A builder of coil-processing lines equips about 60 factory bays a year. In each bay a crane sets down steel coils, which must then travel on rails to the next machine. The builder needs a battery-driven rail transfer cart with a coil cradle. One operator walks beside it and drives it by pendant or radio.

Coils lie with their axis along the track. Packs of rings arrive on flat skids 1.5 m wide. The heaviest loads are 1.15 m long. Loads must stay put if the cart runs into its end stops at full speed. Swinging loads will knock the deck edge and the cradle's sides.

The bays are indoors, dry and dusty, at 0 to 40 °C, with level track. Each cart comes with a short test track that has end stops. One person must be able to reach the whole battery without a crane. A stop button is needed at each end of the cart.

The maker has a general fabrication and machine shop, with outside foundries, forges, moulders, heat treaters, electronics assemblers and catalogue suppliers.

| Item | Target or limit |
|---|---|
| Payload | 20 t |
| Coils | 1.2 to 1.8 m outside, 0.6 m bore |
| Track | 1,435 mm between heads; 38 kg/m rail, 134 high, head 68 |
| Speed | 20 m/min |
| Supply, drive power | 48 V, 2.2 kW |
| Driving time per charge | 4 h |
| Stop from full speed, loaded | within 0.3 m |
| Wheel load | 80 kN at most |
| Empty mass | 4 t at most |
| Length, width | 3.0 m, 2.0 m at most |
| Cradle floor above rail | 620 mm at most |
| Knock on deck edge or cradle side | 10 kN, no lasting bend |
| Travel on test track | 3 m at least |

---

**What 20 t does to four wheels**

I allow 3.6 t for the cart, so 23.6 t rolls: 232 kN. A 1.15 m load pushed against a rear stop has its centre 1,670 mm behind the deck's front edge. With axles at 525 and 2,425, the rear pair takes (1,670 − 525)/1,900 = 60% of it. That is 59 kN a wheel, plus about 9 kN of cart: 68 kN. The battery sits at the rear, so I design for 70 kN.

Hitting the end stops at 0.33 m/s releases ½ × 23,600 × 0.33² = 1.3 kJ. Rubber buffers with 50 mm of stroke would hold this to about 0.3 g. The load would then push with 0.3 × 196 = 59 kN. Its centre is about 1.3 m above the axles, so each wheel at that end would take 59 × 1.3/1.9/2 = 20 kN more for a moment: 90 in all, over the limit. The buffers are therefore of cellular polyurethane, 200 long, with 150 mm of stroke. Three times the stroke cuts the force to a third: about 0.1 g, 20 kN from the load and 7 kN more on each wheel, an estimate to be tested. I still size the crossbar and the posts for 59 kN.

**Choices that set the layout**

| Question | Chosen | Set aside, and why |
|---|---|---|
| Cradle | Two 45° banks with a flat floor 600 wide | A full V standing on the deck lifts the centre of a 1.8 m coil to 0.9 × √2 = 1.27 m; here it is about 0.94 m |
| Wheels | Each between two bearings, inside a twin-web beam | An overhung wheel doubles the axle's bending moment |
| Drive | One gearmotor and a cross shaft to both front wheels | One driven wheel carries 48 kN; at 0.1 grip it slips at 4.8 kN, below the 5.6 kN drive |
| Battery | Drawer to the rear, between the wheels | A floor hatch lies under the coil; a side drawer meets the main beams |

**Holding coils and skids**

The bank tops fall 3.3° to the rear and the two posts lean back by the same angle, so a skid on the tops stands square against the posts. A bolted crossbar stops forward sliding and leaves about 1,300 mm between itself and the posts.

- Crossbar: 59 kN spread over the 1,180 between its inner screws gives 59 × 1.18/8 = 8.7 kN m, or 153 MPa. Pushed at its top edge, it pulls each of its four M16 screws with 59 × 130/33/4 = 58 kN.
- Posts: half of 59 kN at the very top gives 32 kN m at the foot, a 260 × 340 box of 12 plate: 24 MPa.
- Wedges: on the bare floor a 1.2 m coil could roll about 50 mm each way. Two bars are welded along the floor, 150 mm from its middle, and rise outward from 20 to 36 mm. Coils up to about 1.5 m lie on these 15° slopes. The largest weighs 13 t and puts 56 N/mm on each bar. Between cross beams that is 56 × 440²/10 = 1.1 kN m, or 140 MPa without the deck's help.

**Frame**

Each main beam has two 12 mm webs, 435 deep between the wheels. Half the payload gives 98 × 1.145 × 0.755/1.9 = 45 kN m. The webs alone take this at 59 MPa. Over the wheels the webs are 232 deep, which sets the floor height: 175 + 121 + 12 + 232 + 10 = 550 mm above the rail.

Cross beams stand under the bank ribs and the posts' faces. The rear ones are only 200 deep, so that the drawer passes below. One takes 75 kN of the load at the banks' toes: 37.5 × 0.344 = 12.9 kN m, or 30 MPa in its 100 × 20 flange. The deck overhangs the webs by 44 mm; a 10 kN knock there, on a 150 mm strip of the 10 plate, gives 176 MPa. Ribs back it. A knock midway up a bank's 10 mm wall, on a like strip 273 high, gives 10,000 × 273/4/2,500 = 273 MPa, under the 355 of S355.

**Wheelsets that can be squared after welding**

Wheels are 350 on the tread, with 11 mm of total flange play. Two 22218 bearings 210 apart share 77 kN at an end stop, so the axle sees 38.5 × 105 = 4.0 kN m, or 41 MPa in its 100 mm seat. Cast angle boxes seat in bent flanges, where no cutter reaches. Their pads are therefore milled loose and welded on in a jig once the frame is straight. Shims of 0 to 4 mm then level and square the axles.

**Travel drive**

| | Needed | Available |
|---|---|---|
| Speed | 20 m/min | 1,500/82.2 × π × 0.35 = 20.1 m/min |
| Axle torque | 608 N m at 1.5% rolling resistance | 14 × 82.2 × 0.85 = 980 N m |
| Peak | to start on dirty rail | 1,500 N m, the reducer's limit |
| Brake | stop within 0.3 m | 16 × 82.2 = 1,316 N m before gear losses add to it, about 0.17 m |

The reducer hangs on the left front axle. Its lug, 278 mm away, pushes with 1,500/0.278 = 5.4 kN between two preloaded buffers.

**Battery and wiring**

Eight 6 V, 210 Ah blocks hold 10.1 kWh. At 80% use and 1.6 kW average draw they last 5 h. The drawer travels 760 mm and clears the deck by 37. The battery plug bolts it shut, so it opens only when the cart is dead.

The main leads run through grommets in the cross beams to glands in the control box's roof. The battery's own leads stay inside the drawer. Notches under the deck give 95 cm² for charging gas; I estimate 78 is needed. There are no hoses.

The main bought parts are the motor with brake, reducer, couplings, bearings, seals, slides, battery, switchgear, radio, rails and wheel stops.

**Making 60 a year**

| Pieces | Material | Process and what it asks |
|---|---|---|
| Deck, webs, ribs, beams, post plates | S355, 10 to 20 mm | Laser-cut flat; corners cut back for weld beads |
| Wheel flanges | S355, 12 mm | Laser-cut, one bend, 40 inside radius |
| Bank skins | S235, 10 mm | Laser-cut, bent along the crest |
| Seat pads, coil wedges | S355 | Cut oversize, milled |
| Wheels | 42CrMo4 | Sand-cast with 5° draft, machined, hardened, ground |
| Axle boxes | Cast steel | Sand-cast; symmetric, so one pattern serves all eight places |
| Axles; cross shaft | 42CrMo4; C45 | Turned, keyed, ground |
| Drawer | S235, 4 mm | Laser-cut, bent, welded |
| Control box | DC01, 1.5 mm | Laser-cut, bent, powder-coated |
| Torque hanger, post tie | S235, S355 | Sawn section |

**Assembly and service**

Weld the frame upside down on its deck, then the cradle upright. Straighten it, weld on the seat pads, and paint. Fit the control box, then raise the front wheelset from below, shim and bolt it. The drawer follows, filled while it stands pulled out, and then the two rear wheelsets and the crossbar. The battery plug goes in next, and the radio handset is put on last. The block under the battery socket goes in through its neighbour's place. A wheelset comes out downward after its foot bolts; the front one also needs its torque bolt and motor cables undone.

**Check against the brief**

| Target | Verdict |
|---|---|
| 20 t | Met by calculation; load test to follow |
| Coils 1.2 to 1.8 m | Partly missed: up to about 1.5 m the wedges hold them; larger coils rest on the banks' rounded crests, which may mark the outer wrap. Each cart must come with liners on the crests that come off for skids; their material, thickness and catch have still to be worked out, for about 100 N on each mm of crest |
| Skids 1.5 m wide | Met; tops reach 1,740 |
| Track | Met |
| Speed, 48 V, 2.2 kW | Met |
| 4 h driving | About 5 h calculated, but lead-acid blocks lose about a fifth at 0 °C: 4 h, with nothing left for ageing. Larger blocks or a lower draw must be worked out; to be tested |
| Stop within 0.3 m | 0.17 m plus brake delay; to be tested |
| Wheel load 80 kN | Not shown: about 70 standing and driving, and 70 + 7 = 77 for a moment in a full-speed hit on the end stop, but only with the load centred. A skid 50 mm to one side adds 59 × 50/750 = 4, which makes 81. Side guides for skids, not in the model yet, must be designed. To be tested, also for buckling, as the buffers are 200 long and only 64 wide |
| Mass 4 t | 3.6 t estimated; to be weighed |
| Length, width | Met: 2,724 over key and rear button, 1,811 over grease nipples |
| Floor 620 | Met, 550 |
| Knock 10 kN | Met by calculation |
| Load stays at end stops | Missed: a 1.15 m load can slide 130 to 150 mm before it meets the crossbar, and then hits harder than 59 kN. Each load must be set down against the posts, and packers locked to the crossbar must fill the gap before the cart moves; to be tested. Their catch has still to be worked out, and their lengths once the buyer has named the shorter loads |
| Travel 3 m | Met from buffer to buffer, 3.4; under power about 2.7 between the limit switches' trip points plus a stopping ramp of 0.185 at each end, just over 3 in all, to be tested |
| Battery access, stop buttons | Met |
| Pendant or radio | Radio handset drawn; of the pendant only the socket is in the model, so it has still to be chosen |
| Dust, 0 to 40 °C | Bearings have lip seals and the control box a gasket; whether the closed box sheds the controller's heat at 40 °C is still to be calculated |

Weak spots:

- The cross shaft's coupling keys would see about 390 MPa if one wheel took all 1,500 N m. That is about the yield of C45, so the press fit must share it: I must work out its grip at the loosest tolerance, and add a second key if it falls short. This also needs a torque test.
- The wheel flanges' ends hang 15 mm above rail-top level, so paving must not stand proud.
- The empty cart must be lifted from a wide frame, with shackles leaning 30° outward. If only two legs bear, each sees 17.7/cos 30° = 20.4 kN, just over a 2 t shackle's rating. Equalised legs can't be counted on, so the cart is lifted by 3.25 t shackles. Their 19 mm pins fit the 21 mm holes; whether they and their slings clear the deck's edge must be tried.
- The torque arm's nut takes only 70 N m, as its spacer's wall is 2 mm.

The model that follows still lacks the liners, the packers, the side guides for skids and the pendant. All must be settled before I release it.

design.py (build123d, millimetres) builds the pieces and their assembly, and ends with product, the parts list, where each made piece names the folder of its shop programs. Its other words: bodies: what moves as one, the first standing still; joins: how the copies of a body hold; joints: a tree, each at 0 in the pose drawn; after: joints that move first; holds_by: the pair that keeps a setting, or hand, or load; lifts_off: kept on by its weight, or free to be pulled out; stops: copies that meet at the end of a range; loops: pins that close a linkage; couples: gears, screws, belts and cables; followers: pushed along until they touch; cables: drawn only; order: each copy with the way it comes from, and how far; show: about six seconds of the product at work; along: threaded on before the wire is fixed; bends: pressed aside as the other moves; carries: the load of its use; yearly: how many are made in a year; spec: the ratings, loads, sizes and flows of such a product; drives: what moves each axis; tools: tool points with their payload; unit: two parts of one bought reducer or screw; tolerances: datums, sizes and fits that matter, by piece. Part 1 of 4:

FILE: design.py
"""Battery rail transfer cart with a coil cradle, on a length of its track.

x runs across the track, y along it from the deck's front edge, z up from the floor.
Flat plates are built about their mid-plane; round pieces have their axis along z.
"""

from math import acos, cos, degrees, radians, sin, sqrt, tan

from build123d import *


# ---------------------------------------------------------------- track
GAUGE = 1435
RAIL_H, RAIL_HEAD, RAIL_WEB, RAIL_FOOT = 134, 68, 13, 114  # 38 kg/m rail, GB 2585
RAIL_X = (GAUGE + RAIL_HEAD) / 2
RAIL_FRONT, RAIL_L = -2200, 6600
ROD_Y, ROD_Z, ROD_L = (-1400, 3000), 60, 1580  # gauge rods
TRAVEL = (-2000, 1400)  # between the wheel stops' buffers
STOP_L, STOP_H, STOP_W, STOP_BOLTS = 170, 240, 96, (40, 130)
BUMPER_W, BUMPER_H, BUMPER_L = 64, 130, 200  # two take the loaded cart's 1.3 kJ in 150 of stroke
# each striker trips a limit switch 330 or more before the buffers; its flat top begins at STRIKER_Y
STRIKER_Y, STRIKER_L, STRIKER_H, STRIKER_W, STRIKER_T = (-1580, 3700), 570, 205, 50, 5
RAMP_START, RAMP_L, RAMP_ANGLE = 8, 75, 20
STUD_Y, STUD_L = (60, 470), 220  # two studs tie each striker to the rail's web

# ---------------------------------------------------------------- frame
THIN, THICK = 10, 12  # plate thicknesses
DECK_W, DECK_L, DECK_H = 1800, 2700, 550
TOP = RAIL_H + DECK_H
UNDER = TOP - THIN
END_W, END_H, END_INSET = 1790, 260, 8
NOTCH_TOP, NOTCH_MOUTH, NOTCH_Z = 1028, 1176, 136
INNER_FRONT = END_INSET + THICK
INNER_REAR = DECK_L - INNER_FRONT
VENT_X, VENT_W, VENT_H = 215, 120, 40  # let the battery's gas out along the deck's underside, 95 cm2 in all
MIDDLE, WHEELBASE = 1475, 1900
FRONT_AXLE, REAR_AXLE = MIDDLE - WHEELBASE / 2, MIDDLE + WHEELBASE / 2
WHEEL_X, WHEEL_D = 750, 350
AXLE_Z = RAIL_H + WHEEL_D / 2
WEB_OFFSET = 100  # each web of a main beam, from the wheel's mid-plane
WEB_OUTSIDE = WHEEL_X + WEB_OFFSET + THICK / 2
WEB_INSIDE = WHEEL_X - WEB_OFFSET - THICK / 2
SEAT, FOOT_BOLT, FOOT_HOLE = 121, 125, 22  # axle to the wheel flange's faces and to the bolts of an axle box
FLANGE_W, FLANGE_R, FLANGE_DROP = 70, 40, 160
FLANGE_HOLE = 24  # lets a seat pad and its nut be set 2 either way
SHALLOW = UNDER - AXLE_Z - SEAT - THICK  # web depth over the wheels
DEEP = 435  # web depth between them
BELLY_L = WHEELBASE - 2 * (SEAT + THICK)
BELLY_Z = UNDER - DEEP - THICK
BELLY_IN, BELLY_OUT = 590, WHEEL_X + WEB_OFFSET + FLANGE_W / 2
WINDOW_W, WINDOW_H = 66, 50
RIB_TOP, RIB_FOOT, RIB_KNEE, SNIPE = 41, BELLY_OUT - WEB_OUTSIDE, 120, 10
# for 3.25 t shackles with 19 pins, led 30 degrees or more outward to a lifting frame to clear the deck's edge, which is still to be tried;
# each hole tears out at 85 kN
LIFT_T, SHACKLE_HOLE, SHACKLE_DROP = 15, 21, 62
LIFT_STATION, MID_STATION, END_STATION = 660, 220, 1140  # ribs and cross beams, from the middle
CROSS_Y = [MIDDLE + d for d in (-LIFT_STATION, -MID_STATION, MID_STATION, LIFT_STATION)]
STEP_Z = TOP - 340
CROSS_H, END_CROSS_H, CROSS_FLANGE, CROSS_FLANGE_T = 380, 200, 100, 20
STIFFENER_X, STIFFENER_H = (-330, 0, 330), 70
DUCT_X, DUCT_DROP, DUCT_D = 94, 105, 60  # cable way through the cross beams
WAY_Y, WAY_DROP, WAY_D = (78, 200, 2633), STIFFENER_H / 2, 30  # cable ways through the stiffeners

# ---------------------------------------------------------------- cradle
TILT = 3.3  # the banks fall to the rear and the posts lean back by this angle
SLOPE = tan(radians(TILT))
FLOOR_HALF, BANK_OUT, BANK_H, BANK_FRONT, BANK_R = 300, 870, 283, 5, 16
WALL_X = BANK_OUT - 2 - THIN / 2
CAP_INSET = 15
# two wedges along the trough's floor keep coils of up to about 1.5 m from rolling: x and height of each slope's two edges, and both ends
WEDGE_X, WEDGE_H, WEDGE_Y = (150, 210), (20, 36), (805, 2265)
POST_X, POST_W, POST_H = 470, 260, 1092
POST_Y, POST_FOOT, POST_BACK_TILT = 2245, 340, 6.3
BANK_RIB_Y = [FRONT_AXLE, *CROSS_Y]
POST_BEAM_Y = (POST_Y + THICK / 2, POST_Y + POST_FOOT - THICK / 2)  # cross beams under the posts' faces
TIE_H, TIE_D, TIE_WALL, TIE_Z = 140, 80, 6, 300
BAR_Y, BAR_L, BAR_H, BAR_W, BAR_LIP = 925, 1624, 130, 66, 3
BAR_SCREW_X, BAR_HOLE = (590, 775), 18
BAR_TUBE_D = 30  # carries each screw's force through the crossbar
PAD_L, PAD_W, PAD_T = 255, 80, 20  # tapped pad under each bank's top
PAD_X = sum(BAR_SCREW_X) / 2

# ---------------------------------------------------------------- wheelsets
WHEEL_W, LIP_D, LIP_T, LIP_ROOT, WHEEL_EDGE = 120, 390, 22, 5, 3  # the flanges have 11 of play between the rails
RIM_R, HUB_R, DISC_T, DISC_DRAFT = 140, 80, 26, 5
CLAMP_R, CLAMP_COUNT, CLAMP_HOLE = 98, 6, 8.5  # holes that hold the wheel down on the mill
WHEEL_BORE, WHEEL_PRESS = 100, 0.08
BEARING_D, BEARING_OD, BEARING_W = 90, 160, 40  # spherical roller bearing 22218
JOURNAL_D, HOUSING_D = BEARING_D + 0.02, BEARING_OD + 0.03  # m6 and G7
COLLAR_D, SEAL_OD, SEAL_W = 110, 140, 12
NECK_D, NECK_SEAL_OD = 80, 100
# Each seal is pressed in from the bearing's side against a shoulder, its lip outward: spent grease lifts the lip and purges
SEAL_STOP_T, SEAL_STOP_D, NECK_STOP_D, NECK_BOSS_D = 4, 122, 88, 108
SEAL_LEAD = (2.5, 6)  # rise and length of the cone that leads a lip onto its collar
AXLE_BOX_W, AXLE_BOX_R, BACK_WALL = FLANGE_W, 105, 20
FOOT_T, FOOT_L, FOOT_HEEL, FOOT_ROOT, FOOT_FILLET = 23, 150, 65, 91, 12
# The seat pads are milled loose and welded on last, when the frame has been straightened, while a jig of eight dummy boxes holds their
# tongues to the gauge. A pack of 0 to 4 of shims under each foot levels and squares the axles; 3 of tongue or more stay in the groove
SEAT_PAD_W, SEAT_PAD_T, SHIM_T = 58, 6, 2
TONGUE_W, TONGUE_H, TONGUE_ENDS, TONGUE_POINT = 16, 7, (-105, 60), 5
GROOVE_W, GROOVE_H, GROOVE_LEAD = TONGUE_W + 0.2, TONGUE_H + 0.5, 1
BOX_SEAT = SEAT - SEAT_PAD_T - SHIM_T
BOX_BACK = WEB_OFFSET - AXLE_BOX_W / 2  # along the axle, from the wheel's mid-plane
BEARING_IN = BOX_BACK + BACK_WALL
BEARING_OUT = BEARING_IN + BEARING_W
END_FLOAT = 0.3  # on both sides of each outer ring
SHOULDER = BACK_WALL - END_FLOAT
CLIP_D, CLIP_T, CLIP_GROOVE = 86.5, 3, 3.3  # DIN 471, 90 x 3
AXLE_END = BEARING_OUT + 8
COVER_D, COVER_T, SPIGOT_D, SPIGOT_L, RECESS_D = 214, 10, BEARING_OD - 0.08, AXLE_BOX_W - BACK_WALL - BEARING_W - END_FLOAT, 142
COVER_PCD, COVER_ANGLES, COVER_TAP = 186, (105, 225, 345), 28
SINK_D, SINK_L = 14, 5  # the cover bolts' holes go through and are sunk at both ends for the fixture's screws
NIPPLE_R, NIPPLE_ANGLE = 62, 45
# parallel keys DIN 6885 A: width, height, length, depth in the shaft, depth in the hub
WHEEL_KEY, REDUCER_KEY, COUPLING_KEY = (28, 16, 100, 10, 6.4), (14, 9, 160, 5.5, 3.8), (14, 9, 63, 5.5, 3.8)
HOLLOW_D, HOLLOW_OD, HOLLOW_L, HOLLOW_X = 50, 70, 210, -545  # the hollow shaft of an FA77 reducer, and its outer end
SMALL_CLIP_D, SMALL_CLIP_T, SMALL_CLIP_GROOVE = 47, 2, 2.3  # DIN 471, 50 x 2
STUB_D, STUB_L, STUB_GAP = 45, 70, 5  # shaft ends in the gear couplings
STUB_FIT = STUB_D + 0.04  # p6
CENTRE_HOLE = 6  # depth of the 60 degree centres in the shafts' ends
LEFT_STUB_X, RIGHT_STUB_X = -320, 430  # the shoulders that the couplings stop on
COUPLING_L = 2 * STUB_L + STUB_GAP
CROSS_SHAFT_D, CROSS_SHAFT_L = 60, RIGHT_STUB_X - LEFT_STUB_X - 2 * (STUB_L + STUB_GAP)

# ---------------------------------------------------------------- gearmotor
REDUCER_X, MOTOR_OFFSET, LUG_OFFSET, LUG_X, LUG_T = -385, 210, 278, -515, 14
INPUT_FACE = 98
MOTOR_FLANGE_D, MOTOR_SPIGOT, MOTOR_PCD, MOTOR_SHAFT = 250, 180, 215, 28  # IEC 100 B5
SHIELD_END, STATOR_END, TAIL_END, ENCODER_END = 25, 181, 263, 317
# three stages: pitch radii of wheel and pinion, from the output up
STAGES = ((105, 22), (60, 15), (56, 13))
LAY_SHAFT, FAST_SHAFT = (-110, -64), (-141, 5)
RATIO = STAGES[0][0] / STAGES[0][1] * STAGES[1][0] / STAGES[1][1] * STAGES[2][0] / STAGES[2][1]
# The lug lies between two buffers (diameter, free height) of about 0.75 kN/mm. The spacer squeezes each by more than the 3.6 that peak torque moves it.
UPPER_BUFFER, LOWER_BUFFER, BUFFER_SQUEEZE = (70, 35), (40, 25), 4
TORQUE_HOLE, SPACER_D, SPACER_BORE, TORQUE_WASHER_T = 22, 21, 17, 6
TORQUE_FOOT_HOLE = 30  # the spacer floats in it under a washer, and follows the lug wherever seat pads and shims set the axle
SPACER_L = THIN + UPPER_BUFFER[1] + LUG_T + LOWER_BUFFER[1] - 2 * BUFFER_SQUEEZE
CHANNEL_W, CHANNEL_H, CHANNEL_T = 80, 45, 6  # UPN 80, drawn with even walls
TORQUE_FOOT_Z = AXLE_Z + LUG_T / 2 + UPPER_BUFFER[1] - BUFFER_SQUEEZE
TORQUE_BACK, TORQUE_FRONT = 36, 30  # bolt to the channel's back and to the foot's front edge

# ---------------------------------------------------------------- battery, in a drawer between the rear wheels
BLOCK_W, BLOCK_L, BLOCK_H, LID_H, POLE_H = 178, 322, 218, 18, 8
BLOCK_PITCH, ROW_PITCH, COLUMNS = 180, 332, 4
POLE_OFFSET, POLE_TAP = (ROW_PITCH - BLOCK_PITCH) / 2, 16
TRAY_T, TRAY_H, TRAY_Z, TRAY_REAR = 4, 226, 186, 2645
TRAY_W, TRAY_L = COLUMNS * BLOCK_PITCH + 4 + 2 * TRAY_T, 2 * ROW_PITCH + TRAY_T
TRAY_Y = TRAY_REAR - TRAY_L / 2
POLE_Z = TRAY_Z + TRAY_T + BLOCK_H + POLE_H
SLIDE_W, SLIDE_H, SLIDE_L, SLIDE_STAGE = 44, 60, 770, 380  # two stages bring all eight blocks out from under the deck
SLIDE_Y, SLIDE_Z, SLIDE_HOLES, SLIDE_TAP = 2265, 380, (-240, -80, 80, 240), 14
CARRIER_TOP, CARRIER_H = UNDER - END_CROSS_H - CROSS_FLANGE_T, 114
CARRIER_X = TRAY_W / 2 + SLIDE_W + THIN / 2
# The drawer's rear wall stands higher than the poles; the socket is on its inside, so that the battery's own leads never leave the drawer.
REAR_WALL_H = 334
BATTERY_SOCKET_AT, HANDLE_AT, HANDSET_AT = (280, 465), (0, 350), (-190, 340)  # on that wall: x and z
PLUG_L, PLUG_NOSE, PLUG_PULL, GRIP_L, GRIP_W, GRIP_AT = 70, 30, 60, 55, 16, 50  # the battery plug
# The plug lies in a cradle on the last cross beam. Pushed in, it bolts the drawer; pulled, it stays in the cradle, beside the drawer's way.
CRADLE_X, CRADLE_L, CRADLE_T, CRADLE_LIP, CRADLE_TOP, CRADLE_PLAY = 447, 150, 6, 42, 590, 3
CRADLE_HORN = 62  # the lip's far end stands so high, and stops the plug's grip
# twin clamp DIN 3015-3, size 1, on the cradle's back: it takes the main leads' weight and pull; the rear plate has a hole for its key
LEAD_D, LEAD_PITCH, LEAD_CLAMP_AT, LEAD_CLAMP, CLAMP_PLATE_T, KEY_HOLE = 10, 20, (400, 560), (30, 37, 27), 2.5, 14
MAGNET_T = 4  # on the handset's back

# ---------------------------------------------------------------- control box
BOX_W, BOX_H, BOX_X, BOX_Z, SHEET = 400, 300, 254, TOP - 320, 1.5
DOOR_Y, DOOR_D, FRAME_Y, BACK_Y = 35, 16, 56, 240
SHELL_D = BACK_Y - FRAME_Y - SHEET
FRAME_RIM = 28
HINGE_X, HINGE_Y, HINGE_PIN, LUG_SHEET, HINGE_PLAY = 191, 9.5, 4, 5, 1
PIN_HOLE = HINGE_PIN + 0.3
SEAL_LIP_W, SEAL_LIP_H, GASKET_W, GASKET_T, GASKET_SQUEEZE = 358, 264, 14, 10, 0.3
SEAL_LIP_D = FRAME_Y - DOOR_Y - SHEET - GASKET_T * (1 - GASKET_SQUEEZE)
# the slotted stay that ends the door's swing: x of its pins on the door and in the box, their reach from the sheets
DOOR_SWING, STAY_DOOR_X, STAY_BOX_X, STAY_REACH = 100, 101, 40, 28
STAY_Z, STAY_W, STAY_T, STAY_PLAY = BOX_Z - 118.5, 16, 2, 0.5
PANEL_HOLE, METER_HOLE, LEGEND_T = 22.5, 52.5, 1.5  # IEC 60947 panel holes
KEY_AT, STOP_AT, METER_AT = (-100, 70), (0, 70), (100, 70)
SELECTOR_AT, PENDANT_AT, LOCK_AT = (-100, -30), (100, -30), (-155, -5)
PENDANT_FLANGE_T, PENDANT_HOLES = 4, [(x, z) for x in (-12.5, 12.5) for z in (-12.5, 12.5)]
BOX_BOLT_X, BOX_BOLT_Z = 140, 95
HANGER_W, HANGER_T, HANGER_L = 50, 5, 440
MOUNT_W, MOUNT_H, MOUNT_T = 330, 230, 4  # mounting plate and all that it carries
MOUNT_Y = BACK_Y - SHEET - 6.8 - MOUNT_T
EAR_T = 4
# centre on the mounting plate, and screw holes about it
CONTROLLER = ((25, -45), [(x, y) for x in (-87, 87) for y in (-50, 50)])
CONTACTOR = ((-115, -35), [(0, -36), (0, 36)])
FUSE = ((-112, 38), [(-42, 0), (42, 0)])
CONVERTER = ((98, 66), [(0, -37), (0, 37)])
RECEIVER = ((-92, 84), [(-25, 24), (25, 24)])
BOARD_W, BOARD_H, BOARD_T, BOARD_LIFT = 120, 80, 1.6, 8
BOARD = ((5, 68), [(x, y) for x in (-55, 55) for y in (-35, 35)])
# the board's plugs: middle, family and number of poles; no two are alike, so that no lead can change places with another
BOARD_PLUGS = {"controller": (-33, -31, "MC", 8), "pendant": (-0.5, -31, "MC", 7), "selector": (24.5, -31, "XH", 6), "stop": (41, -31, "MC", 2),
               "rear stop": (-53, 14, "MC", 3), "radio": (-37, 31, "XH", 8), "pilot": (-18.5, 31, "XH", 2), "beacon": (-7, 31, "XH", 3), "brake": (10, 31, "MSTB", 3),
               "rear limit": (34, 31, "MC", 5), "front limit": (53, 14, "MC", 4), "supply": (53, -16, "MSTB", 2), "contactor": (-53, -12, "MSTB", 4)}
PLUG_H = {"MC": 9, "MSTB": 12, "XH": 7}
GLAND_ROWS = (WAY_Y[0], 115, 170)
# one gland a cable: x on the box's roof, row and thread
GLANDS = {"charge +": (-125, 0, 16), "pilot": (-75, 0, 16), "charge -": (-25, 0, 16),
          "B-": (-100, 1, 20), "U": (-50, 1, 20), "V": (0, 1, 20), "W": (50, 1, 20), "encoder": (100, 1, 16),
          "B+": (-150, 2, 20), "rear stop": (-100, 2, 16), "beacon": (-50, 2, 16), "brake": (0, 2, 16), "rear limit": (50, 2, 16), "front limit": (100, 2, 16)}
ANTENNA_AT, ANTENNA_STUD = (-76, -132), 12  # in the box's back wall

# ---------------------------------------------------------------- fittings
SWITCH_POST_X, SWITCH_POST_Y, SWITCH_POST_W, SWITCH_POST_T, SWITCH_POST_L = 512, 80, 50, 5, 450
LEVER_Y, LEVER_Z, LEVER_R, ROLLER_D, ROLLER_X = 107, TOP - 443, 37, 18, 40
REAR_SWITCH_SHIFT = SWITCH_POST_Y - INNER_FRONT  # its post lies on the rear plate
TIE_BAND_Z, LIMIT_CABLE_X = TOP - 235, SWITCH_POST_X + 3
SWITCH_SCREWS = [(-10.5, 18), (10.5, 68)]  # along the cart and upward, from the lever's shaft
BEACON_AT, BEACON_Z, BEACON_PCD, BRACKET_T = (-412, 95), TOP - 75, 102, 6
CHARGE_X, CHARGE_Z, CHARGE_SCREW = -132, TOP - 105, 17.5
# the rear stop button, x and z: it looks through the rear plate from a thin panel behind it
REAR_STOP_AT, REAR_STOP_HOLE, STOP_PANEL_W, STOP_PANEL_T = (575, 610), 44, 70, 4
DECK_STUD_AT = (279, 95)  # a domed stud in the trough's floor

# hexagon: across flats, bolt head, nut, washer bore, washer outside, washer thickness
HEX = {3: (5.5, 2, 2.4, 3.2, 7, 0.5), 8: (13, 5.3, 6.8, 8.4, 16, 1.6), 10: (16, 6.4, 8.4, 10.5, 20, 2), 12: (18, 7.5, 10.8, 13, 24, 2.5),
       16: (24, 10, 14.8, 17, 30, 3), 20: (30, 12.5, 18, 21, 37, 3)}
ON_BASE = (Align.CENTER, Align.CENTER, Align.MIN)
HANGING = (Align.CENTER, Align.MAX)
STANDING = (Align.CENTER, Align.MIN)


def corners(sketch, *points):
    """The sketch's vertices nearest to the points."""
    return [sketch.vertices().sort_by_distance((*p, 0))[0] for p in points]


def polar(radius, angle):
    return radius * cos(radians(angle)), radius * sin(radians(angle))


def rod(d, z0, z1, at=(0, 0), mode=Mode.ADD):
    """Adds or cuts a cylinder along z."""
    with Locations((*at, min(z0, z1))):
        Cylinder(d / 2, abs(z1 - z0), align=ON_BASE, mode=mode)


def block(x0, x1, y0, y1, z0, z1, mode=Mode.ADD):
    """Adds or cuts a box between these faces."""
    with Locations(((x0 + x1) / 2, (y0 + y1) / 2, (z0 + z1) / 2)):
        Box(abs(x1 - x0), abs(y1 - y0), abs(z1 - z0), mode=mode)


def turned(points):
    """A half section of (radius, z) points, to revolve about z."""
    with BuildSketch(Plane.XZ) as section:
        Polygon(*points, align=None)
    return section.sketch


def hexagon(across_flats, z):
    with BuildSketch(Plane.XY.offset(z)) as section:
        RegularPolygon(across_flats / 2, 6, major_radius=False)
    return section.sketch


def u_section(width, height, t, plane):
    """A sheet bent to a U with an inside radius of one thickness; its base lies on the plane's x axis."""
    with BuildSketch(plane) as outside:
        Rectangle(width, height, align=STANDING)
        fillet(outside.vertices().group_by(Axis.Y)[0], 2 * t)
    with BuildSketch(plane) as inside:
        with Locations((0, t)):
            Rectangle(width - 2 * t, height, align=STANDING)
        fillet(inside.vertices().group_by(Axis.Y)[0], t)
    return outside.sketch - inside.sketch


def channel(width, height, t):
    with BuildSketch() as section:
        Rectangle(width, height, align=STANDING)
        with Locations((0, t)):
            Rectangle(width - 2 * t, height, align=STANDING, mode=Mode.SUBTRACT)
    return section.sketch


def angle_bar(width, t):
    with BuildSketch() as section:
        Polygon((0, 0), (width, 0), (width, t), (t, t), (t, width), (0, width), align=None)
    return section.sketch


# ================================================================ frame
def make_deck():
    with BuildPart() as deck:
        with BuildSketch():
            Rectangle(DECK_W, DECK_L, align=STANDING)
            with Locations(DECK_STUD_AT):
                Circle(6.5, mode=Mode.SUBTRACT)
            # vents of the banks and posts
            with Locations(*[(s * x, y) for s in (-1, 1) for x, y in ((WHEEL_X, 200), (POST_X, 2500))]):
                Circle(6, mode=Mode.SUBTRACT)
        extrude(amount=THIN / 2, both=True)
    return deck.part


def make_end_plate():
    with BuildPart() as plate:
        with BuildSketch() as outline:
            Rectangle(END_W, END_H, align=HANGING)
            chamfer(outline.vertices().group_by(Axis.Y)[0], 10)
            Polygon((-NOTCH_MOUTH / 2, -END_H), (NOTCH_MOUTH / 2, -END_H), (NOTCH_TOP / 2, -NOTCH_Z),
                    (-NOTCH_TOP / 2, -NOTCH_Z), align=None, mode=Mode.SUBTRACT)
        extrude(amount=THICK / 2, both=True)
    return plate.part


def vents():
    """Two notches in a plate's top edge"""
    with BuildSketch() as notches:
        with Locations((-VENT_X, 0), (VENT_X, 0)):
            RectangleRounded(VENT_W, 2 * VENT_H, 10)
    return notches.sketch


def make_rear_end_plate():
    with BuildPart() as plate:
        add(make_end_plate())
        extrude(vents(), amount=THICK, both=True, mode=Mode.SUBTRACT)
        for (x, z), d in ((REAR_STOP_AT, REAR_STOP_HOLE), (LEAD_CLAMP_AT, KEY_HOLE)):
            with Locations((x, z - UNDER)):
                Hole(d / 2)
    return plate.part


def make_stop_panel():
    with BuildPart() as panel:
        with BuildSketch():
            RectangleRounded(STOP_PANEL_W, STOP_PANEL_W, 4)
            Circle(PANEL_HOLE / 2, mode=Mode.SUBTRACT)
        extrude(amount=STOP_PANEL_T / 2, both=True)
    return panel.part


def make_beam_web():
    near, far = MIDDLE - BELLY_L / 2, MIDDLE + BELLY_L / 2
    with BuildPart() as web:
        with BuildSketch() as outline:
            Polygon((INNER_FRONT, 0), (INNER_FRONT, -SHALLOW), (near, -SHALLOW), (near, -DEEP), (far, -DEEP),
                    (far, -SHALLOW), (INNER_REAR, -SHALLOW), (INNER_REAR, 0), align=None)
            fillet(corners(outline, (near, -SHALLOW), (far, -SHALLOW)), FLANGE_R + THICK)
            # windows for the nuts of the axle boxes
            with Locations((FRONT_AXLE - FOOT_BOLT, -SHALLOW), (REAR_AXLE + FOOT_BOLT, -SHALLOW)):
                RectangleRounded(WINDOW_W, 2 * WINDOW_H, 6, mode=Mode.SUBTRACT)
        extrude(amount=THICK / 2, both=True)
    return web.part


def wheel_flange(reach):
    """The bent strip that seats an axle box. The origin is on the axle; x points to the cart's middle, y up."""
    back = SEAT + THICK
    with BuildPart() as flange:
        with BuildSketch() as outline:
            Polygon((-reach, SEAT), (SEAT, SEAT), (SEAT, -FLANGE_DROP), (back, -FLANGE_DROP), (back, back),
                    (-reach, back), align=None)
            fillet(corners(outline, (SEAT, SEAT)), FLANGE_R)
            fillet(corners(outline, (back, back)), FLANGE_R + THICK)
        extrude(amount=FLANGE_W / 2, both=True)
        with Locations(Location((-FOOT_BOLT, SEAT, 0), (90, 0, 0)), Location((SEAT, -FOOT_BOLT, 0), (0, 90, 0))):
            Cylinder(FLANGE_HOLE / 2, 3 * THICK, mode=Mode.SUBTRACT)
    return flange.part


def make_front_wheel_flange():
    return wheel_flange(FRONT_AXLE - INNER_FRONT)


def make_rear_wheel_flange():
    return wheel_flange(INNER_REAR - REAR_AXLE)


def tongue_outline():
    """Pointed at both ends, to lead the axle box in."""
    with BuildSketch() as outline:
        with Locations((TONGUE_ENDS[0], 0)):
            Rectangle(TONGUE_ENDS[1] - TONGUE_ENDS[0], TONGUE_W, align=(Align.MIN, Align.CENTER))
        chamfer(outline.vertices(), TONGUE_POINT)
    return outline.sketch


def seat_pad_outline():
    with BuildSketch() as outline:
        with Locations(((FOOT_HEEL - FOOT_L) / 2, 0)):
            RectangleRounded(FOOT_L + FOOT_HEEL, SEAT_PAD_W, 3)
    return outline.sketch


def make_seat_pad():
    """The origin is on its back, in line with the axle"""
    with BuildPart() as pad:
        extrude(seat_pad_outline(), amount=SEAT_PAD_T)
        extrude(tongue_outline(), amount=SEAT_PAD_T + TONGUE_H)
        with Locations((-FOOT_BOLT, 0)):
            Hole(FOOT_HOLE / 2)
    return pad.part


def make_seat_shim():
    """A fork round the tongue; the foot bolt keeps it"""
    with BuildPart() as shim:
        with BuildSketch():
            add(seat_pad_outline())
            with Locations((TONGUE_ENDS[0] - 2, 0)):
                RectangleRounded(2 * FOOT_L, TONGUE_W + 2, 4, align=(Align.MIN, Align.CENTER), mode=Mode.SUBTRACT)
            with Locations((-FOOT_BOLT, 0)):
                Circle(FOOT_HOLE / 2, mode=Mode.SUBTRACT)
        extrude(amount=SHIM_T / 2, both=True)
    return shim.part


def make_bottom_flange():
    with BuildPart() as flange:
        with BuildSketch():
            with Locations(((BELLY_IN + BELLY_OUT) / 2, 0)):
                Rectangle(BELLY_OUT - BELLY_IN, BELLY_L)
            with Locations((WHEEL_X, -BELLY_L / 2), (WHEEL_X, BELLY_L / 2)):  # room for the wheels
                RectangleRounded(2 * BOX_BACK + 10, 170, 15, mode=Mode.SUBTRACT)
        extrude(amount=THICK / 2, both=True)
    return flange.part


def make_gusset():
    """Backs the lower end of a wheel flange; notched for the nut."""
    with BuildPart() as gusset:
        with BuildSketch() as outline:
            Polygon((0, 0), (0, -18), (48, -18), (48, -58), (115, -58), (165, -8), (165, 0), align=None)
            fillet(corners(outline, (48, -18)), 6)
        extrude(amount=THICK / 2, both=True)
    return gusset.part


def diaphragm(depth):
    with BuildPart() as plate:
        with BuildSketch() as outline:
            Rectangle(2 * WEB_OFFSET - THICK, depth, align=HANGING)
            chamfer(outline.vertices(), 15)
        extrude(amount=THIN / 2, both=True)
    return plate.part


def make_diaphragm():
    return diaphragm(DEEP)


def make_end_diaphragm():
    return diaphragm(SHALLOW)


def rib_outline(depth):
    with BuildSketch() as outline:
        Polygon((0, 0), (0, -depth), (RIB_FOOT, -depth), (RIB_TOP, -RIB_KNEE), (RIB_TOP, 0), align=None)
        chamfer(corners(outline, (0, 0)), SNIPE)
    return outline.sketch


def make_side_rib():
    with BuildPart() as rib:
        extrude(rib_outline(SHALLOW), amount=THIN / 2, both=True)
    return rib.part


def make_lifting_rib():
    with BuildPart() as rib:
        extrude(rib_outline(DEEP), amount=LIFT_T / 2, both=True)
        with Locations((RIB_TOP / 2, -SHACKLE_DROP)):
            Hole(SHACKLE_HOLE / 2)
    return rib.part


def make_rib_step():
    with BuildPart() as step:
        with BuildSketch():
            Rectangle(RIB_FOOT, BELLY_L / 2 - LIFT_STATION - LIFT_T / 2)
        extrude(amount=THIN / 2, both=True)
    return step.part


def cross_outline(depth):
    with BuildSketch() as outline:
        Rectangle(2 * WEB_INSIDE, depth, align=HANGING)
        chamfer(outline.vertices().group_by(Axis.Y)[-1], 15)
        with Locations(*[(x, 0) for x in STIFFENER_X]):
            Rectangle(THIN + 1, STIFFENER_H + 1, align=HANGING, mode=Mode.SUBTRACT)
        with Locations((DUCT_X, -DUCT_DROP)):
            Circle(DUCT_D / 2, mode=Mode.SUBTRACT)
    return outline.sketch


def make_cross_beam():
    with BuildPart() as beam:
        extrude(cross_outline(CROSS_H), amount=THICK / 2, both=True)
        with BuildSketch():  # hand holes
            with Locations((-330, -230), (330, -230)):
                SlotOverall(240, 130)
        extrude(amount=THICK, both=True, mode=Mode.SUBTRACT)
    return beam.part


def make_end_cross_beam():
    with BuildPart() as beam:
        extrude(cross_outline(END_CROSS_H), amount=THICK / 2, both=True)
        extrude(vents(), amount=THICK, both=True, mode=Mode.SUBTRACT)
    return beam.part


def make_cross_beam_flange():
    with BuildPart() as flange:
        with BuildSketch():
            Rectangle(2 * WEB_INSIDE, CROSS_FLANGE)
        extrude(amount=CROSS_FLANGE_T / 2, both=True)
    return flange.part


def make_deck_stiffener():
    with BuildPart() as strip:
        with BuildSketch():
            Rectangle(INNER_REAR - INNER_FRONT, STIFFENER_H, align=HANGING)
            with Locations(*[(y - DECK_L / 2, -WAY_DROP) for y in WAY_Y]):
                Circle(WAY_D / 2, mode=Mode.SUBTRACT)
        extrude(amount=THIN / 2, both=True)
    return strip.part


def make_torque_hanger():
    with BuildPart() as hanger:
        extrude(channel(CHANNEL_W, CHANNEL_H, CHANNEL_T), amount=UNDER - TORQUE_FOOT_Z - THIN)
    return hanger.part


def make_torque_foot():
    with BuildPart() as foot:
        with BuildSketch():
            with Locations((0, TORQUE_BACK)):
                RectangleRounded(CHANNEL_W, TORQUE_BACK + TORQUE_FRONT, 2, align=HANGING)
            Circle(TORQUE_FOOT_HOLE / 2, mode=Mode.SUBTRACT)
        extrude(amount=THIN / 2, both=True)
    return foot.part


def make_slide_carrier():
    """The pair is welded under two cross beam flanges against a gauge of the drawer's width; the origin is in its top edge"""
    with BuildPart() as carrier:
        with BuildSketch():
            with Locations((0, -CARRIER_H / 2)):
                RectangleRounded(2 * SLIDE_HOLES[-1] + 80, CARRIER_H, 10)
            with Locations(*[(y, SLIDE_Z - CARRIER_TOP) for y in SLIDE_HOLES]):
                Circle(4.5, mode=Mode.SUBTRACT)
        extrude(amount=THIN / 2, both=True)
    return carrier.part


HANGER_HOLES = [(HANGER_W / 2 + 2, UNDER - BOX_Z + s * BOX_BOLT_Z) for s in (-1, 1)]


def make_box_hanger():
    with BuildPart() as hanger:
        extrude(angle_bar(HANGER_W, HANGER_T), amount=HANGER_L)
        with Locations(*[Location((x, 0, z), (90, 0, 0)) for x, z in HANGER_HOLES]):
            Hole(5)
    return hanger.part


SWITCH_POST_HOLES = [(LEVER_Y - SWITCH_POST_Y + y, LEVER_Z + z - UNDER + SWITCH_POST_L) for y, z in SWITCH_SCREWS]


def make_switch_post():
    with BuildPart() as post:
        extrude(angle_bar(SWITCH_POST_W, SWITCH_POST_T), amount=SWITCH_POST_L)
        with Locations(*[Location((x, 0, z), (90, 0, 0)) for x, z in SWITCH_POST_HOLES]):
            Hole(2)  # M4
    return post.part


BEACON_HOLES = [polar(BEACON_PCD / 2, a) for a in (90, 210, 330)]


def make_beacon_bracket():
    with BuildPart() as bracket:
        with BuildSketch() as outline:
            with Locations((0, INNER_FRONT - BEACON_AT[1])):
                Rectangle(120, 138, align=STANDING)
            fillet(outline.vertices().group_by(Axis.Y)[-1], 20)
            Circle(8, mode=Mode.SUBTRACT)
        extrude(amount=BRACKET_T / 2, both=True)
        with Locations(*BEACON_HOLES):
            Hole(2)  # M4
    return bracket.part


def make_socket_pad():
    with BuildPart() as pad:
        with BuildSketch():
            RectangleRounded(90, 56, 4)
        extrude(amount=THIN / 2, both=True)
        with Locations((-CHARGE_SCREW, 0), (CHARGE_SCREW, 0)):
            Hole(3)  # M6
    return pad.part


# ================================================================ cradle
def bank_top(y):
    """Height of a bank's top above the deck."""
    return BANK_H - (y - BANK_FRONT) * SLOPE


def bank_inside(y):
    return bank_top(y) - THIN / cos(radians(TILT))


TOP_NORMAL = Vector(0, sin(radians(TILT)), cos(radians(TILT)))
FLANK_NORMAL = Vector(-1, 0, 1).normalized()
CREST_WAY = Vector(-SLOPE, 1, -SLOPE).normalized()
CREST_FRONT = Vector(FLOOR_HALF + BANK_H, BANK_FRONT, BANK_H)
TOP_PLANE = Plane(CREST_FRONT, x_dir=CREST_WAY.cross(TOP_NORMAL), z_dir=TOP_NORMAL)
FLANK_PLANE = Plane(CREST_FRONT, x_dir=CREST_WAY.cross(FLANK_NORMAL), z_dir=FLANK_NORMAL)
CREST_ANGLE = degrees(acos(TOP_NORMAL.dot(FLANK_NORMAL)))
CREST_SETBACK = (BANK_R + THIN) * tan(radians(CREST_ANGLE / 2))
BANK_REAR = POST_Y - 2  # at the deck, a root gap short of the posts
BANK_TOP_REAR = BANK_REAR + bank_top(POST_Y) * SLOPE - 1
CREST_L = (BANK_TOP_REAR - BANK_FRONT) / CREST_WAY.Y


def on_plane(plane, *point):
    local = plane.to_local_coords(Vector(*point))
    return local.X, local.Y


def skin_outlines():
    """The right bank's top, flank and screw holes, each in its own plane; the crest is their y axis."""
    toe = THIN / sqrt(2)
    top = [(CREST_SETBACK, 0), *[on_plane(TOP_PLANE, BANK_OUT, y, bank_top(y)) for y in (BANK_FRONT, BANK_TOP_REAR)],
           (CREST_SETBACK, CREST_L)]
    flank = [(-CREST_SETBACK, CREST_L), *[on_plane(FLANK_PLANE, FLOOR_HALF + toe, y, toe) for y in (BANK_REAR, BANK_FRONT)],
             (-CREST_SETBACK, 0)]
    return top, flank, [on_plane(TOP_PLANE, x, BAR_Y, bank_top(BAR_Y)) for x in BAR_SCREW_X]


def make_right_bank_skin():
    top, flank, holes = skin_outlines()
    bend_axis = Axis(TOP_PLANE.from_local_coords((CREST_SETBACK, 0, -THIN - BANK_R)), -CREST_WAY)
    with BuildPart() as skin:
        with BuildSketch(TOP_PLANE):
            Polygon(*top, align=None)
            with Locations(*holes):
                Circle(BAR_HOLE / 2, mode=Mode.SUBTRACT)
        extrude(amount=THIN, dir=-TOP_NORMAL)
        with BuildSketch(Plane(bend_axis.position, x_dir=CREST_WAY, z_dir=TOP_PLANE.x_dir)):
            with Locations((0, BANK_R)):
                Rectangle(CREST_L, THIN, align=Align.MIN)
        revolve(axis=bend_axis, revolution_arc=CREST_ANGLE)
        with BuildSketch(FLANK_PLANE):
            Polygon(*flank, align=None)
        extrude(amount=THIN, dir=-FLANK_NORMAL)
    return skin.part


def make_left_bank_skin():
    with BuildPart() as skin:
        add(make_right_bank_skin())
        mirror(about=Plane.YZ, mode=Mode.REPLACE)
    return skin.part


def make_bank_wall():
    with BuildPart() as wall:
        with BuildSketch():
            Polygon((BANK_FRONT, 0), (BANK_REAR, 0), (BANK_TOP_REAR, bank_inside(BANK_TOP_REAR)),
                    (BANK_FRONT, bank_inside(BANK_FRONT)), align=None)
        extrude(amount=THIN / 2, both=True)
    return wall.part


def bank_section(y, t, snipe):
    """A plate that fills a bank at y; its cut corners clear the weld beads and let the air through."""
    height, toe, wall = bank_inside(y + t / 2), FLOOR_HALF + THIN * sqrt(2), WALL_X - THIN / 2
    with BuildPart() as plate:
        with BuildSketch() as outline:
            Polygon((toe + max(snipe, 2), 0), (wall, 0), (wall, height), (toe + height, height),
                    (toe + max(snipe, 2), max(snipe, 2)), align=None)
            fillet(corners(outline, (toe + height, height)), BANK_R + 1)
            if snipe:
                chamfer(corners(outline, (wall, 0), (wall, height)), snipe)
        extrude(amount=t / 2, both=True)
    return plate.part


def make_front_bank_cap():
    return bank_section(BANK_FRONT + CAP_INSET, THIN, 0)


def make_rear_bank_cap():
    return bank_section(BANK_REAR - CAP_INSET, THIN, 0)


def make_bank_rib(station):
    return bank_section(BANK_RIB_Y[station], THICK, 15)


def make_coil_wedge():
    """The origin is in the middle of the trough's floor"""
    (near, far), (low, high) = WEDGE_X, WEDGE_H
    with BuildPart() as wedge:
        with BuildSketch(Plane.XZ):
            Polygon((near, 0), (far, 0), (far, high), (near, low), align=None)
        extrude(amount=(WEDGE_Y[1] - WEDGE_Y[0]) / 2, both=True)
    return wedge.part


def make_crossbar_pad():
    with BuildPart() as pad:
        with BuildSketch():
            RectangleRounded(PAD_L, PAD_W, 5)
        extrude(amount=PAD_T / 2, both=True)
        with Locations(*[(x - PAD_X, 0) for x in BAR_SCREW_X]):
            Hole(8)  # M16
    return pad.part


POST_SIDE_H = POST_H - THIN


def post_face(tilt):
    with BuildPart() as plate:
        with BuildSketch():
            Rectangle(POST_W, (POST_SIDE_H - THICK * sin(radians(tilt))) / cos(radians(tilt)))
        extrude(amount=THICK / 2, both=True)
    return plate.part


def post_front_y(z):
    return POST_Y + z * SLOPE


def post_back_y(z):
    return POST_Y + POST_FOOT - z * tan(radians(POST_BACK_TILT))


FRONT_SKIN, BACK_SKIN = THICK / cos(radians(TILT)), THICK / cos(radians(POST_BACK_TILT))


def make_post_front():
    return post_face(TILT)


def make_post_back():
    return post_face(POST_BACK_TILT)


def make_post_side():
    with BuildPart() as side:
        with BuildSketch():
            Polygon(*[(post_front_y(z) + FRONT_SKIN - POST_Y, z) for z in (POST_SIDE_H, 0)],
                    *[(post_back_y(z) - BACK_SKIN - POST_Y, z) for z in (0, POST_SIDE_H)], align=None)
        extrude(amount=THICK / 2, both=True)
    return side.part


def make_post_cap():
    with BuildPart() as cap:
        with BuildSketch():
            RectangleRounded(POST_W, post_back_y(POST_SIDE_H) - post_front_y(POST_SIDE_H), 2)
        extrude(amount=THIN / 2, both=True)
    return cap.part


TIE_L = 2 * POST_X - POST_W


def make_post_tie():
    with BuildPart() as tie:
        with BuildSketch():
            RectangleRounded(TIE_H, TIE_D, 2 * TIE_WALL)
            RectangleRounded(TIE_H - 2 * TIE_WALL, TIE_D - 2 * TIE_WALL, TIE_WALL, mode=Mode.SUBTRACT)
        extrude(amount=TIE_L / 2, both=True)
    return tie.part


def make_crossbar_flange():
    with BuildPart() as flange:
        with BuildSketch():
            RectangleRounded(BAR_L, BAR_W, 2)
            with Locations(*[(s * x, 0) for s in (-1, 1) for x in BAR_SCREW_X]):
                Circle(BAR_HOLE / 2, mode=Mode.SUBTRACT)
        extrude(amount=THIN / 2, both=True)
    return flange.part


def make_crossbar_web():
    with BuildPart() as web:
        with BuildSketch():
            Rectangle(BAR_L - 2 * BAR_LIP, BAR_H - 2 * THIN)
        extrude(amount=THIN / 2, both=True)
    return web.part


def make_crossbar_cap():
    with BuildPart() as cap:
        with BuildSketch():
            Rectangle(BAR_W - 2 * BAR_LIP - 2 * THIN, BAR_H - 2 * THIN)
        extrude(amount=THIN / 2, both=True)
    return cap.part


def make_crossbar_tube():
    return ring(BAR_HOLE, BAR_TUBE_D, BAR_H - 2 * THIN)


# ================================================================ wheelsets
def wheel_dish(side):
    """The cast hollow between hub and rim on one side of a wheel."""
    floor, mouth = side * DISC_T / 2, side * (WHEEL_W / 2 + 10)
    draft = abs(mouth - floor) * tan(radians(DISC_DRAFT))
    with BuildSketch(Plane.XZ) as dish:
        Polygon((HUB_R, floor), (RIM_R, floor), (RIM_R + draft, mouth), (HUB_R - draft, mouth), align=None)
        fillet(corners(dish, (HUB_R, floor), (RIM_R, floor)), 12)
    return dish.sketch


CLAMP_HOLES = [polar(CLAMP_R, (k + 0.5) * 360 / CLAMP_COUNT) for k in range(CLAMP_COUNT)]


def make_wheel():
    """z points outboard; the flange runs inside the rail."""
    half, tread, lip, bore = WHEEL_W / 2, WHEEL_D / 2, LIP_D / 2, WHEEL_BORE / 2
    with BuildPart() as wheel:
        with BuildSketch(Plane.XZ) as section:
            Polygon((bore, -half), (lip, -half), (lip, LIP_T - half), (tread, LIP_T - half), (tread, half),
                    (bore, half), align=None)
            fillet(corners(section, (tread, LIP_T - half)), LIP_ROOT)
            chamfer(corners(section, (lip, -half), (lip, LIP_T - half), (tread, half)), WHEEL_EDGE)
            chamfer(corners(section, (bore, -half), (bore, half)), 2)
        revolve(axis=Axis.Z)
        for side in (-1, 1):
            revolve(wheel_dish(side), axis=Axis.Z, mode=Mode.SUBTRACT)
        block(0, bore + WHEEL_KEY[4], -WHEEL_KEY[0] / 2, WHEEL_KEY[0] / 2, -half, half, Mode.SUBTRACT)
        with Locations(*CLAMP_HOLES):
            Hole(CLAMP_HOLE / 2)
    return wheel.part


def shaft_outline(steps):
    """(radius, z) points of a shaft whose steps are (diameter, from z, to z), with a lead-in on every step."""
    points = []
    for k, (d, z0, z1) in enumerate(steps):
        before = steps[k - 1][0] if k else 0
        after = steps[k + 1][0] if k + 1 < len(steps) else 0
        rise, length = SEAL_LEAD if d == COLLAR_D else (1, 1)
        points += [(d / 2 - rise, z0), (d / 2, z0 + length)] if before < d else [(d / 2, z0)]
        points += [(d / 2, z1 - 1), (d / 2 - 1, z1)] if after < d else [(d / 2, z1)]
    return points


WHEEL_STEPS = [(JOURNAL_D, -AXLE_END, -BEARING_IN), (COLLAR_D, -BEARING_IN, -WHEEL_W / 2),
               (WHEEL_BORE + WHEEL_PRESS, -WHEEL_W / 2, WHEEL_W / 2 - 1), (JOURNAL_D, WHEEL_W / 2 - 1, AXLE_END)]
WHEEL_GROOVES = [(CLIP_D, -BEARING_OUT - CLIP_GROOVE, -BEARING_OUT), (CLIP_D, BEARING_OUT, BEARING_OUT + CLIP_GROOVE)]
HOLLOW_AT, LEFT_STUB_AT, RIGHT_STUB_AT = -HOLLOW_X - WHEEL_X, -LEFT_STUB_X - WHEEL_X, RIGHT_STUB_X - WHEEL_X
# each shaft: steps, circlip grooves, keyways (key, shaft diameter, z of its middle)
REAR_SHAFT = (WHEEL_STEPS, WHEEL_GROOVES, [(WHEEL_KEY, WHEEL_BORE, 0)])
RIGHT_SHAFT = ([(STUB_FIT, RIGHT_STUB_AT - STUB_L, RIGHT_STUB_AT), (NECK_D, RIGHT_STUB_AT, -AXLE_END), *WHEEL_STEPS],
               WHEEL_GROOVES, [(WHEEL_KEY, WHEEL_BORE, 0), (COUPLING_KEY, STUB_D, RIGHT_STUB_AT - STUB_L / 2)])
LEFT_SHAFT = ([(STUB_FIT, LEFT_STUB_AT - STUB_L, LEFT_STUB_AT), (HOLLOW_D - 0.02, LEFT_STUB_AT, HOLLOW_AT),
               (NECK_D, HOLLOW_AT, -AXLE_END), *WHEEL_STEPS],
              [(SMALL_CLIP_D, HOLLOW_AT - HOLLOW_L - SMALL_CLIP_GROOVE, HOLLOW_AT - HOLLOW_L), *WHEEL_GROOVES],
              [(WHEEL_KEY, WHEEL_BORE, 0), (REDUCER_KEY, HOLLOW_D, HOLLOW_AT - HOLLOW_L / 2),
               (COUPLING_KEY, STUB_D, LEFT_STUB_AT - STUB_L / 2)])
CROSS_SHAFT = ([(STUB_FIT, 0, STUB_L), (CROSS_SHAFT_D, STUB_L, CROSS_SHAFT_L - STUB_L),
                (STUB_FIT, CROSS_SHAFT_L - STUB_L, CROSS_SHAFT_L)], [],
               [(COUPLING_KEY, STUB_D, z) for z in (STUB_L / 2, CROSS_SHAFT_L - STUB_L / 2)])


def key_seat(key, d, z):
    """The floor of a keyway on a shaft's +x side; the plane's x runs along the shaft."""
    return Plane((d / 2 - key[3], 0, z), x_dir=(0, 0, 1), z_dir=(1, 0, 0))


def shaft(steps, grooves, keyways):
    with BuildPart() as part:
        start, end, mouth = steps[0][1], steps[-1][2], CENTRE_HOLE * tan(radians(30))
        revolve(turned([(0, start + CENTRE_HOLE), (mouth, start), *shaft_outline(steps), (mouth, end), (0, end - CENTRE_HOLE)]), axis=Axis.Z)
        for d, z0, z1 in grooves:
            revolve(turned([(d / 2, z0), (d / 2 + 5, z0), (d / 2 + 5, z1), (d / 2, z1)]), axis=Axis.Z, mode=Mode.SUBTRACT)
        for key, d, z in keyways:
            with BuildSketch(key_seat(key, d, z)):
                SlotOverall(key[2], key[0])
            extrude(amount=key[1], mode=Mode.SUBTRACT)
    return part.part


def make_left_drive_axle():
    return shaft(*LEFT_SHAFT)


def make_right_drive_axle():
    return shaft(*RIGHT_SHAFT)


def make_rear_axle():
    return shaft(*REAR_SHAFT)


def make_cross_shaft():
    return shaft(*CROSS_SHAFT)


SLEEVE_L, SLEEVE_BORE = BEARING_IN - WHEEL_W / 2 - 0.2, JOURNAL_D - WHEEL_PRESS  # shrunk on, as a seal runs on it


def make_spacer_sleeve():
    rim = COLLAR_D / 2
    with BuildPart() as sleeve:
        with BuildSketch(Plane.XZ) as section:
            with Locations((SLEEVE_BORE / 2, 0)):
                Rectangle((COLLAR_D - SLEEVE_BORE) / 2, SLEEVE_L, align=Align.MIN)
            chamfer(corners(section, (0, 0), (0, SLEEVE_L), (rim, 0)), 1)
            Polygon((rim, SLEEVE_L - SEAL_LEAD[1]), (rim, SLEEVE_L), (rim - SEAL_LEAD[0], SLEEVE_L), align=None, mode=Mode.SUBTRACT)
        revolve(axis=Axis.Z)
    return sleeve.part


PARTING, CAST_DRAFT, CAST_STOCK = BACK_WALL - 2, 1, 3

def axle_box_casting():
    """The outside as cast: a barrel with two feet at right angles, drafted both ways from the parting."""
    seat, under, root = BOX_SEAT + CAST_STOCK, BOX_SEAT - FOOT_T - CAST_STOCK, FOOT_ROOT
    with BuildPart() as casting:
        with BuildSketch(Plane.XY.offset(PARTING)) as outline:
            Circle(AXLE_BOX_R)
            Polygon((-root, 0), (0, -root), (under, -root), (under, -FOOT_L), (seat, -FOOT_L), (seat, FOOT_HEEL),
                    (FOOT_HEEL, seat), (-FOOT_L, seat), (-FOOT_L, under), (-root, under), align=None)
            waist = sqrt(AXLE_BOX_R**2 - root**2)
            fillet(corners(outline, (-root, under), (under, -root), (-root, waist), (waist, -root)), FOOT_FILLET)
            fillet(corners(outline, (under, -FOOT_L), (seat, -FOOT_L), (-FOOT_L, seat), (-FOOT_L, under)), 4)
        extrude(outline.sketch, amount=AXLE_BOX_W + CAST_STOCK - PARTING, taper=CAST_DRAFT)
        add(mirror(extrude(outline.sketch, amount=PARTING + CAST_STOCK, taper=CAST_DRAFT, mode=Mode.PRIVATE),
                   about=Plane.XY.offset(PARTING), mode=Mode.PRIVATE))
    return casting.part


COVER_HOLES = [polar(COVER_PCD / 2, a) for a in COVER_ANGLES]
SPOT_R, SPOT_END = 10.5, FOOT_ROOT + 3  # the milled face under each foot: its corner radius and inner end


def make_axle_box():
    """z points away from the wheel. Symmetric about its diagonal, so that one casting serves all eight places."""
    reach, w = 2 * FOOT_L, AXLE_BOX_W
    with BuildPart() as box:
        add(axle_box_casting())
        block(-reach, BOX_SEAT, -reach, BOX_SEAT, 0, w, Mode.INTERSECT)
        with BuildSketch():
            for flip in (1, -1):
                with Locations((-SPOT_END - 35, BOX_SEAT - FOOT_T - 11)[::flip]):
                    RectangleRounded(*(70, 22)[::flip], SPOT_R)
        extrude(amount=w, mode=Mode.SUBTRACT)
        stop, seal, seat = SEAL_STOP_D / 2, SEAL_OD / 2, HOUSING_D / 2
        revolve(turned([(0, 0), (stop, 0), (stop, SEAL_STOP_T), (seal, SEAL_STOP_T), (seal, SHOULDER - 1), (seal + 1, SHOULDER),
                        (seat, SHOULDER), (seat, w - 1), (seat + 1, w), (0, w)]), axis=Axis.Z, mode=Mode.SUBTRACT)
        flank = [(GROOVE_W / 2, -GROOVE_H), (GROOVE_W / 2, -GROOVE_LEAD), (GROOVE_W / 2 + GROOVE_LEAD, 0)]
        for seat_face in (Plane((0, BOX_SEAT, w / 2), x_dir=(0, 0, 1), z_dir=(-1, 0, 0)), Plane((BOX_SEAT, 0, w / 2), x_dir=(0, 0, 1), z_dir=(0, 1, 0))):
            with BuildSketch(seat_face):  # the groove for the seat pad's tongue
                Polygon(*flank, *[(-u, v) for u, v in flank[::-1]], align=None)
            extrude(amount=reach, both=True, mode=Mode.SUBTRACT)
        with Locations(Location((-FOOT_BOLT, BOX_SEAT, w / 2), (90, 0, 0)), Location((BOX_SEAT, -FOOT_BOLT, w / 2), (0, 90, 0))):
            Cylinder(FOOT_HOLE / 2, 2 * FOOT_T + 2, mode=Mode.SUBTRACT)
        sink, point = SINK_D / 2, SINK_L + tan(radians(31)) * (SINK_D - 8.5) / 2
        bolt_hole = revolve(turned([(0, 0), (sink, 0), (sink, SINK_L), (4.25, point), (4.25, w - point), (sink, w - SINK_L), (sink, w), (0, w)]),
                            axis=Axis.Z, mode=Mode.PRIVATE)
        with Locations(*[(*p, w) for p in COVER_HOLES]):
            Hole(5, COVER_TAP)  # M10
        with Locations(*COVER_HOLES):
            add(bolt_hole, mode=Mode.SUBTRACT)
    return box.part


def cover(bore):
    """z = 0 is the face on the axle box; the spigot keeps the bearing's outer ring."""
    rim, spigot, recess = COVER_D / 2, SPIGOT_D / 2, RECESS_D / 2
    boss, stop, top = NECK_BOSS_D / 2, NECK_STOP_D / 2, COVER_T + SEAL_STOP_T
    seal_seat = [(boss, COVER_T), (boss, top - 1), (boss - 1, top), (stop, top), (stop, COVER_T), (bore / 2, COVER_T), (bore / 2, 1), (bore / 2 + 1, 0)]
    middle = seal_seat if bore else [(0, COVER_T), (0, 0)]
    with BuildPart() as part:
        revolve(turned([(recess, 0), (recess, -SPIGOT_L), (spigot - 1, -SPIGOT_L), (spigot, 1 - SPIGOT_L), (spigot, 0),
                        (rim, 0), (rim, COVER_T - 1), (rim - 1, COVER_T), *middle]), axis=Axis.Z)
        with Locations(*COVER_HOLES):
            Hole(5.5)
        with Locations(polar(NIPPLE_R, NIPPLE_ANGLE)):
            Hole(4)  # M8 x 1
    return part.part


def make_blind_cover():
    return cover(0)


def make_through_cover():
    return cover(NECK_SEAL_OD)


def ring(bore, outside, width, edge=0):
    with BuildPart() as part:
        with BuildSketch(Plane.XZ) as section:
            with Locations((bore / 2, 0)):
                Rectangle((outside - bore) / 2, width, align=Align.MIN)
            if edge:
                chamfer(section.vertices(), edge)
        revolve(axis=Axis.Z)
    return part.part


def make_bearing_inner_ring():
    """With its cage and rollers, drawn as one ridge in the outer ring's race"""
    w = BEARING_W
    with BuildPart() as inner:
        add(ring(BEARING_D, 114, w, 1))
        revolve(turned([(56, 4), (69.95, 4), (72.95, 14), (72.95, w - 14), (69.95, w - 4), (56, w - 4)]), axis=Axis.Z)
    return inner.part


def make_bearing_outer_ring():
    w = BEARING_W
    with BuildPart() as outer:
        revolve(turned([(69, 0), (BEARING_OD / 2 - 1, 0), (BEARING_OD / 2, 1), (BEARING_OD / 2, w - 1), (BEARING_OD / 2 - 1, w),
                        (69, w), (70, w - 4), (73, w - 14), (73, 14), (70, 4)]), axis=Axis.Z)
    return outer.part


def make_lip_seal(bore, outside, width):
    """Its back is at z = 0, and its lip points to +z."""
    r, rim = bore / 2, outside / 2
    with BuildPart() as seal:
        revolve(turned([(r + 1, 0), (rim, 0), (rim, width), (rim - 2, width), (rim - 2, 2.5), (r + 3.5, 2.5),
                        (r + 3.5, width - 2), (r, width - 2), (r, width - 4)]), axis=Axis.Z)
    return seal.part


def make_circlip(groove, back, t):
    """Widest at its back, tapering to the gap."""
    tip = 3
    with BuildPart() as clip:
        rod(groove + back + tip, 0, t, ((back - tip) / 2, 0))
        rod(groove, 0, t, mode=Mode.SUBTRACT)
        block(-groove, 0, -3, 3, 0, t, Mode.SUBTRACT)
    return clip.part


def make_key(key):
    with BuildPart() as part:
        with BuildSketch():
            SlotOverall(key[2], key[0])
        extrude(amount=key[1])
    return part.part


def make_gear_coupling():
    """Its two hubs and their sleeve are drawn as one piece"""
    bore, end = STUB_D / 2, COUPLING_L
    with BuildPart() as coupling:
        revolve(turned([(bore + 1, 0), (42, 0), (42, 25), (55, 25), (55, end / 2 - 14), (66, end / 2 - 14), (66, end / 2 + 14),
                        (55, end / 2 + 14), (55, end - 25), (42, end - 25), (42, end), (bore + 1, end), (bore, end - 1),
                        (bore, 1)]), axis=Axis.Z)
        block(0, bore + COUPLING_KEY[4], -COUPLING_KEY[0] / 2, COUPLING_KEY[0] / 2, 0, end, Mode.SUBTRACT)
    return coupling.part


def make_grease_nipple():
    with BuildPart() as nipple:
        extrude(hexagon(9, 0), amount=3)
        revolve(turned([(0, -6), (4, -6), (4, 0), (2.2, 3), (2.2, 6), (3.2, 7.5), (3.2, 9), (2, 10.5), (0, 10.5)]), axis=Axis.Z)
    return nipple.part


# ================================================================ gearmotor, bought
# Reducer pieces: the origin is on the axle in the input side's face; x points to the rear, y up, z to the motor.
INPUT_AT = (-MOTOR_OFFSET, 0)
MOTOR_HOLES = [polar(MOTOR_PCD / 2, a) for a in (45, 135, 225, 315)]
HOLLOW_Z = HOLLOW_X - REDUCER_X
CASE_FRONT, CASE_STEP, CASE_REAR, CASE_HALF, CASE_WALL, CASE_MAIN, CASE_BACK = -310, -215, 135, 135, 8, -85, -150
STAGE_Z = ((-135, -81), (-73, -41), (-35, -13))


def case_outline(inset, nose):
    half, rear, front = CASE_HALF - inset, CASE_REAR - inset, (CASE_FRONT if nose else CASE_STEP) + inset
    upper = [(front, 65 - inset / 2), (-250 + inset / 2, 120 - inset), (-195, half)] if nose else [(front, half - 10), (-195, half)]
    with BuildSketch() as outline:
        Polygon(*[(x, -y) for x, y in upper], (rear, -half), (rear, half), *upper[::-1], align=None)
        fillet(outline.vertices().group_by(Axis.X)[-1], 90 - inset)
        if nose and not inset:
            fillet(corners(outline, *[(x, s * y) for x, y in upper for s in (-1, 1)]), 12)
    return outline.sketch
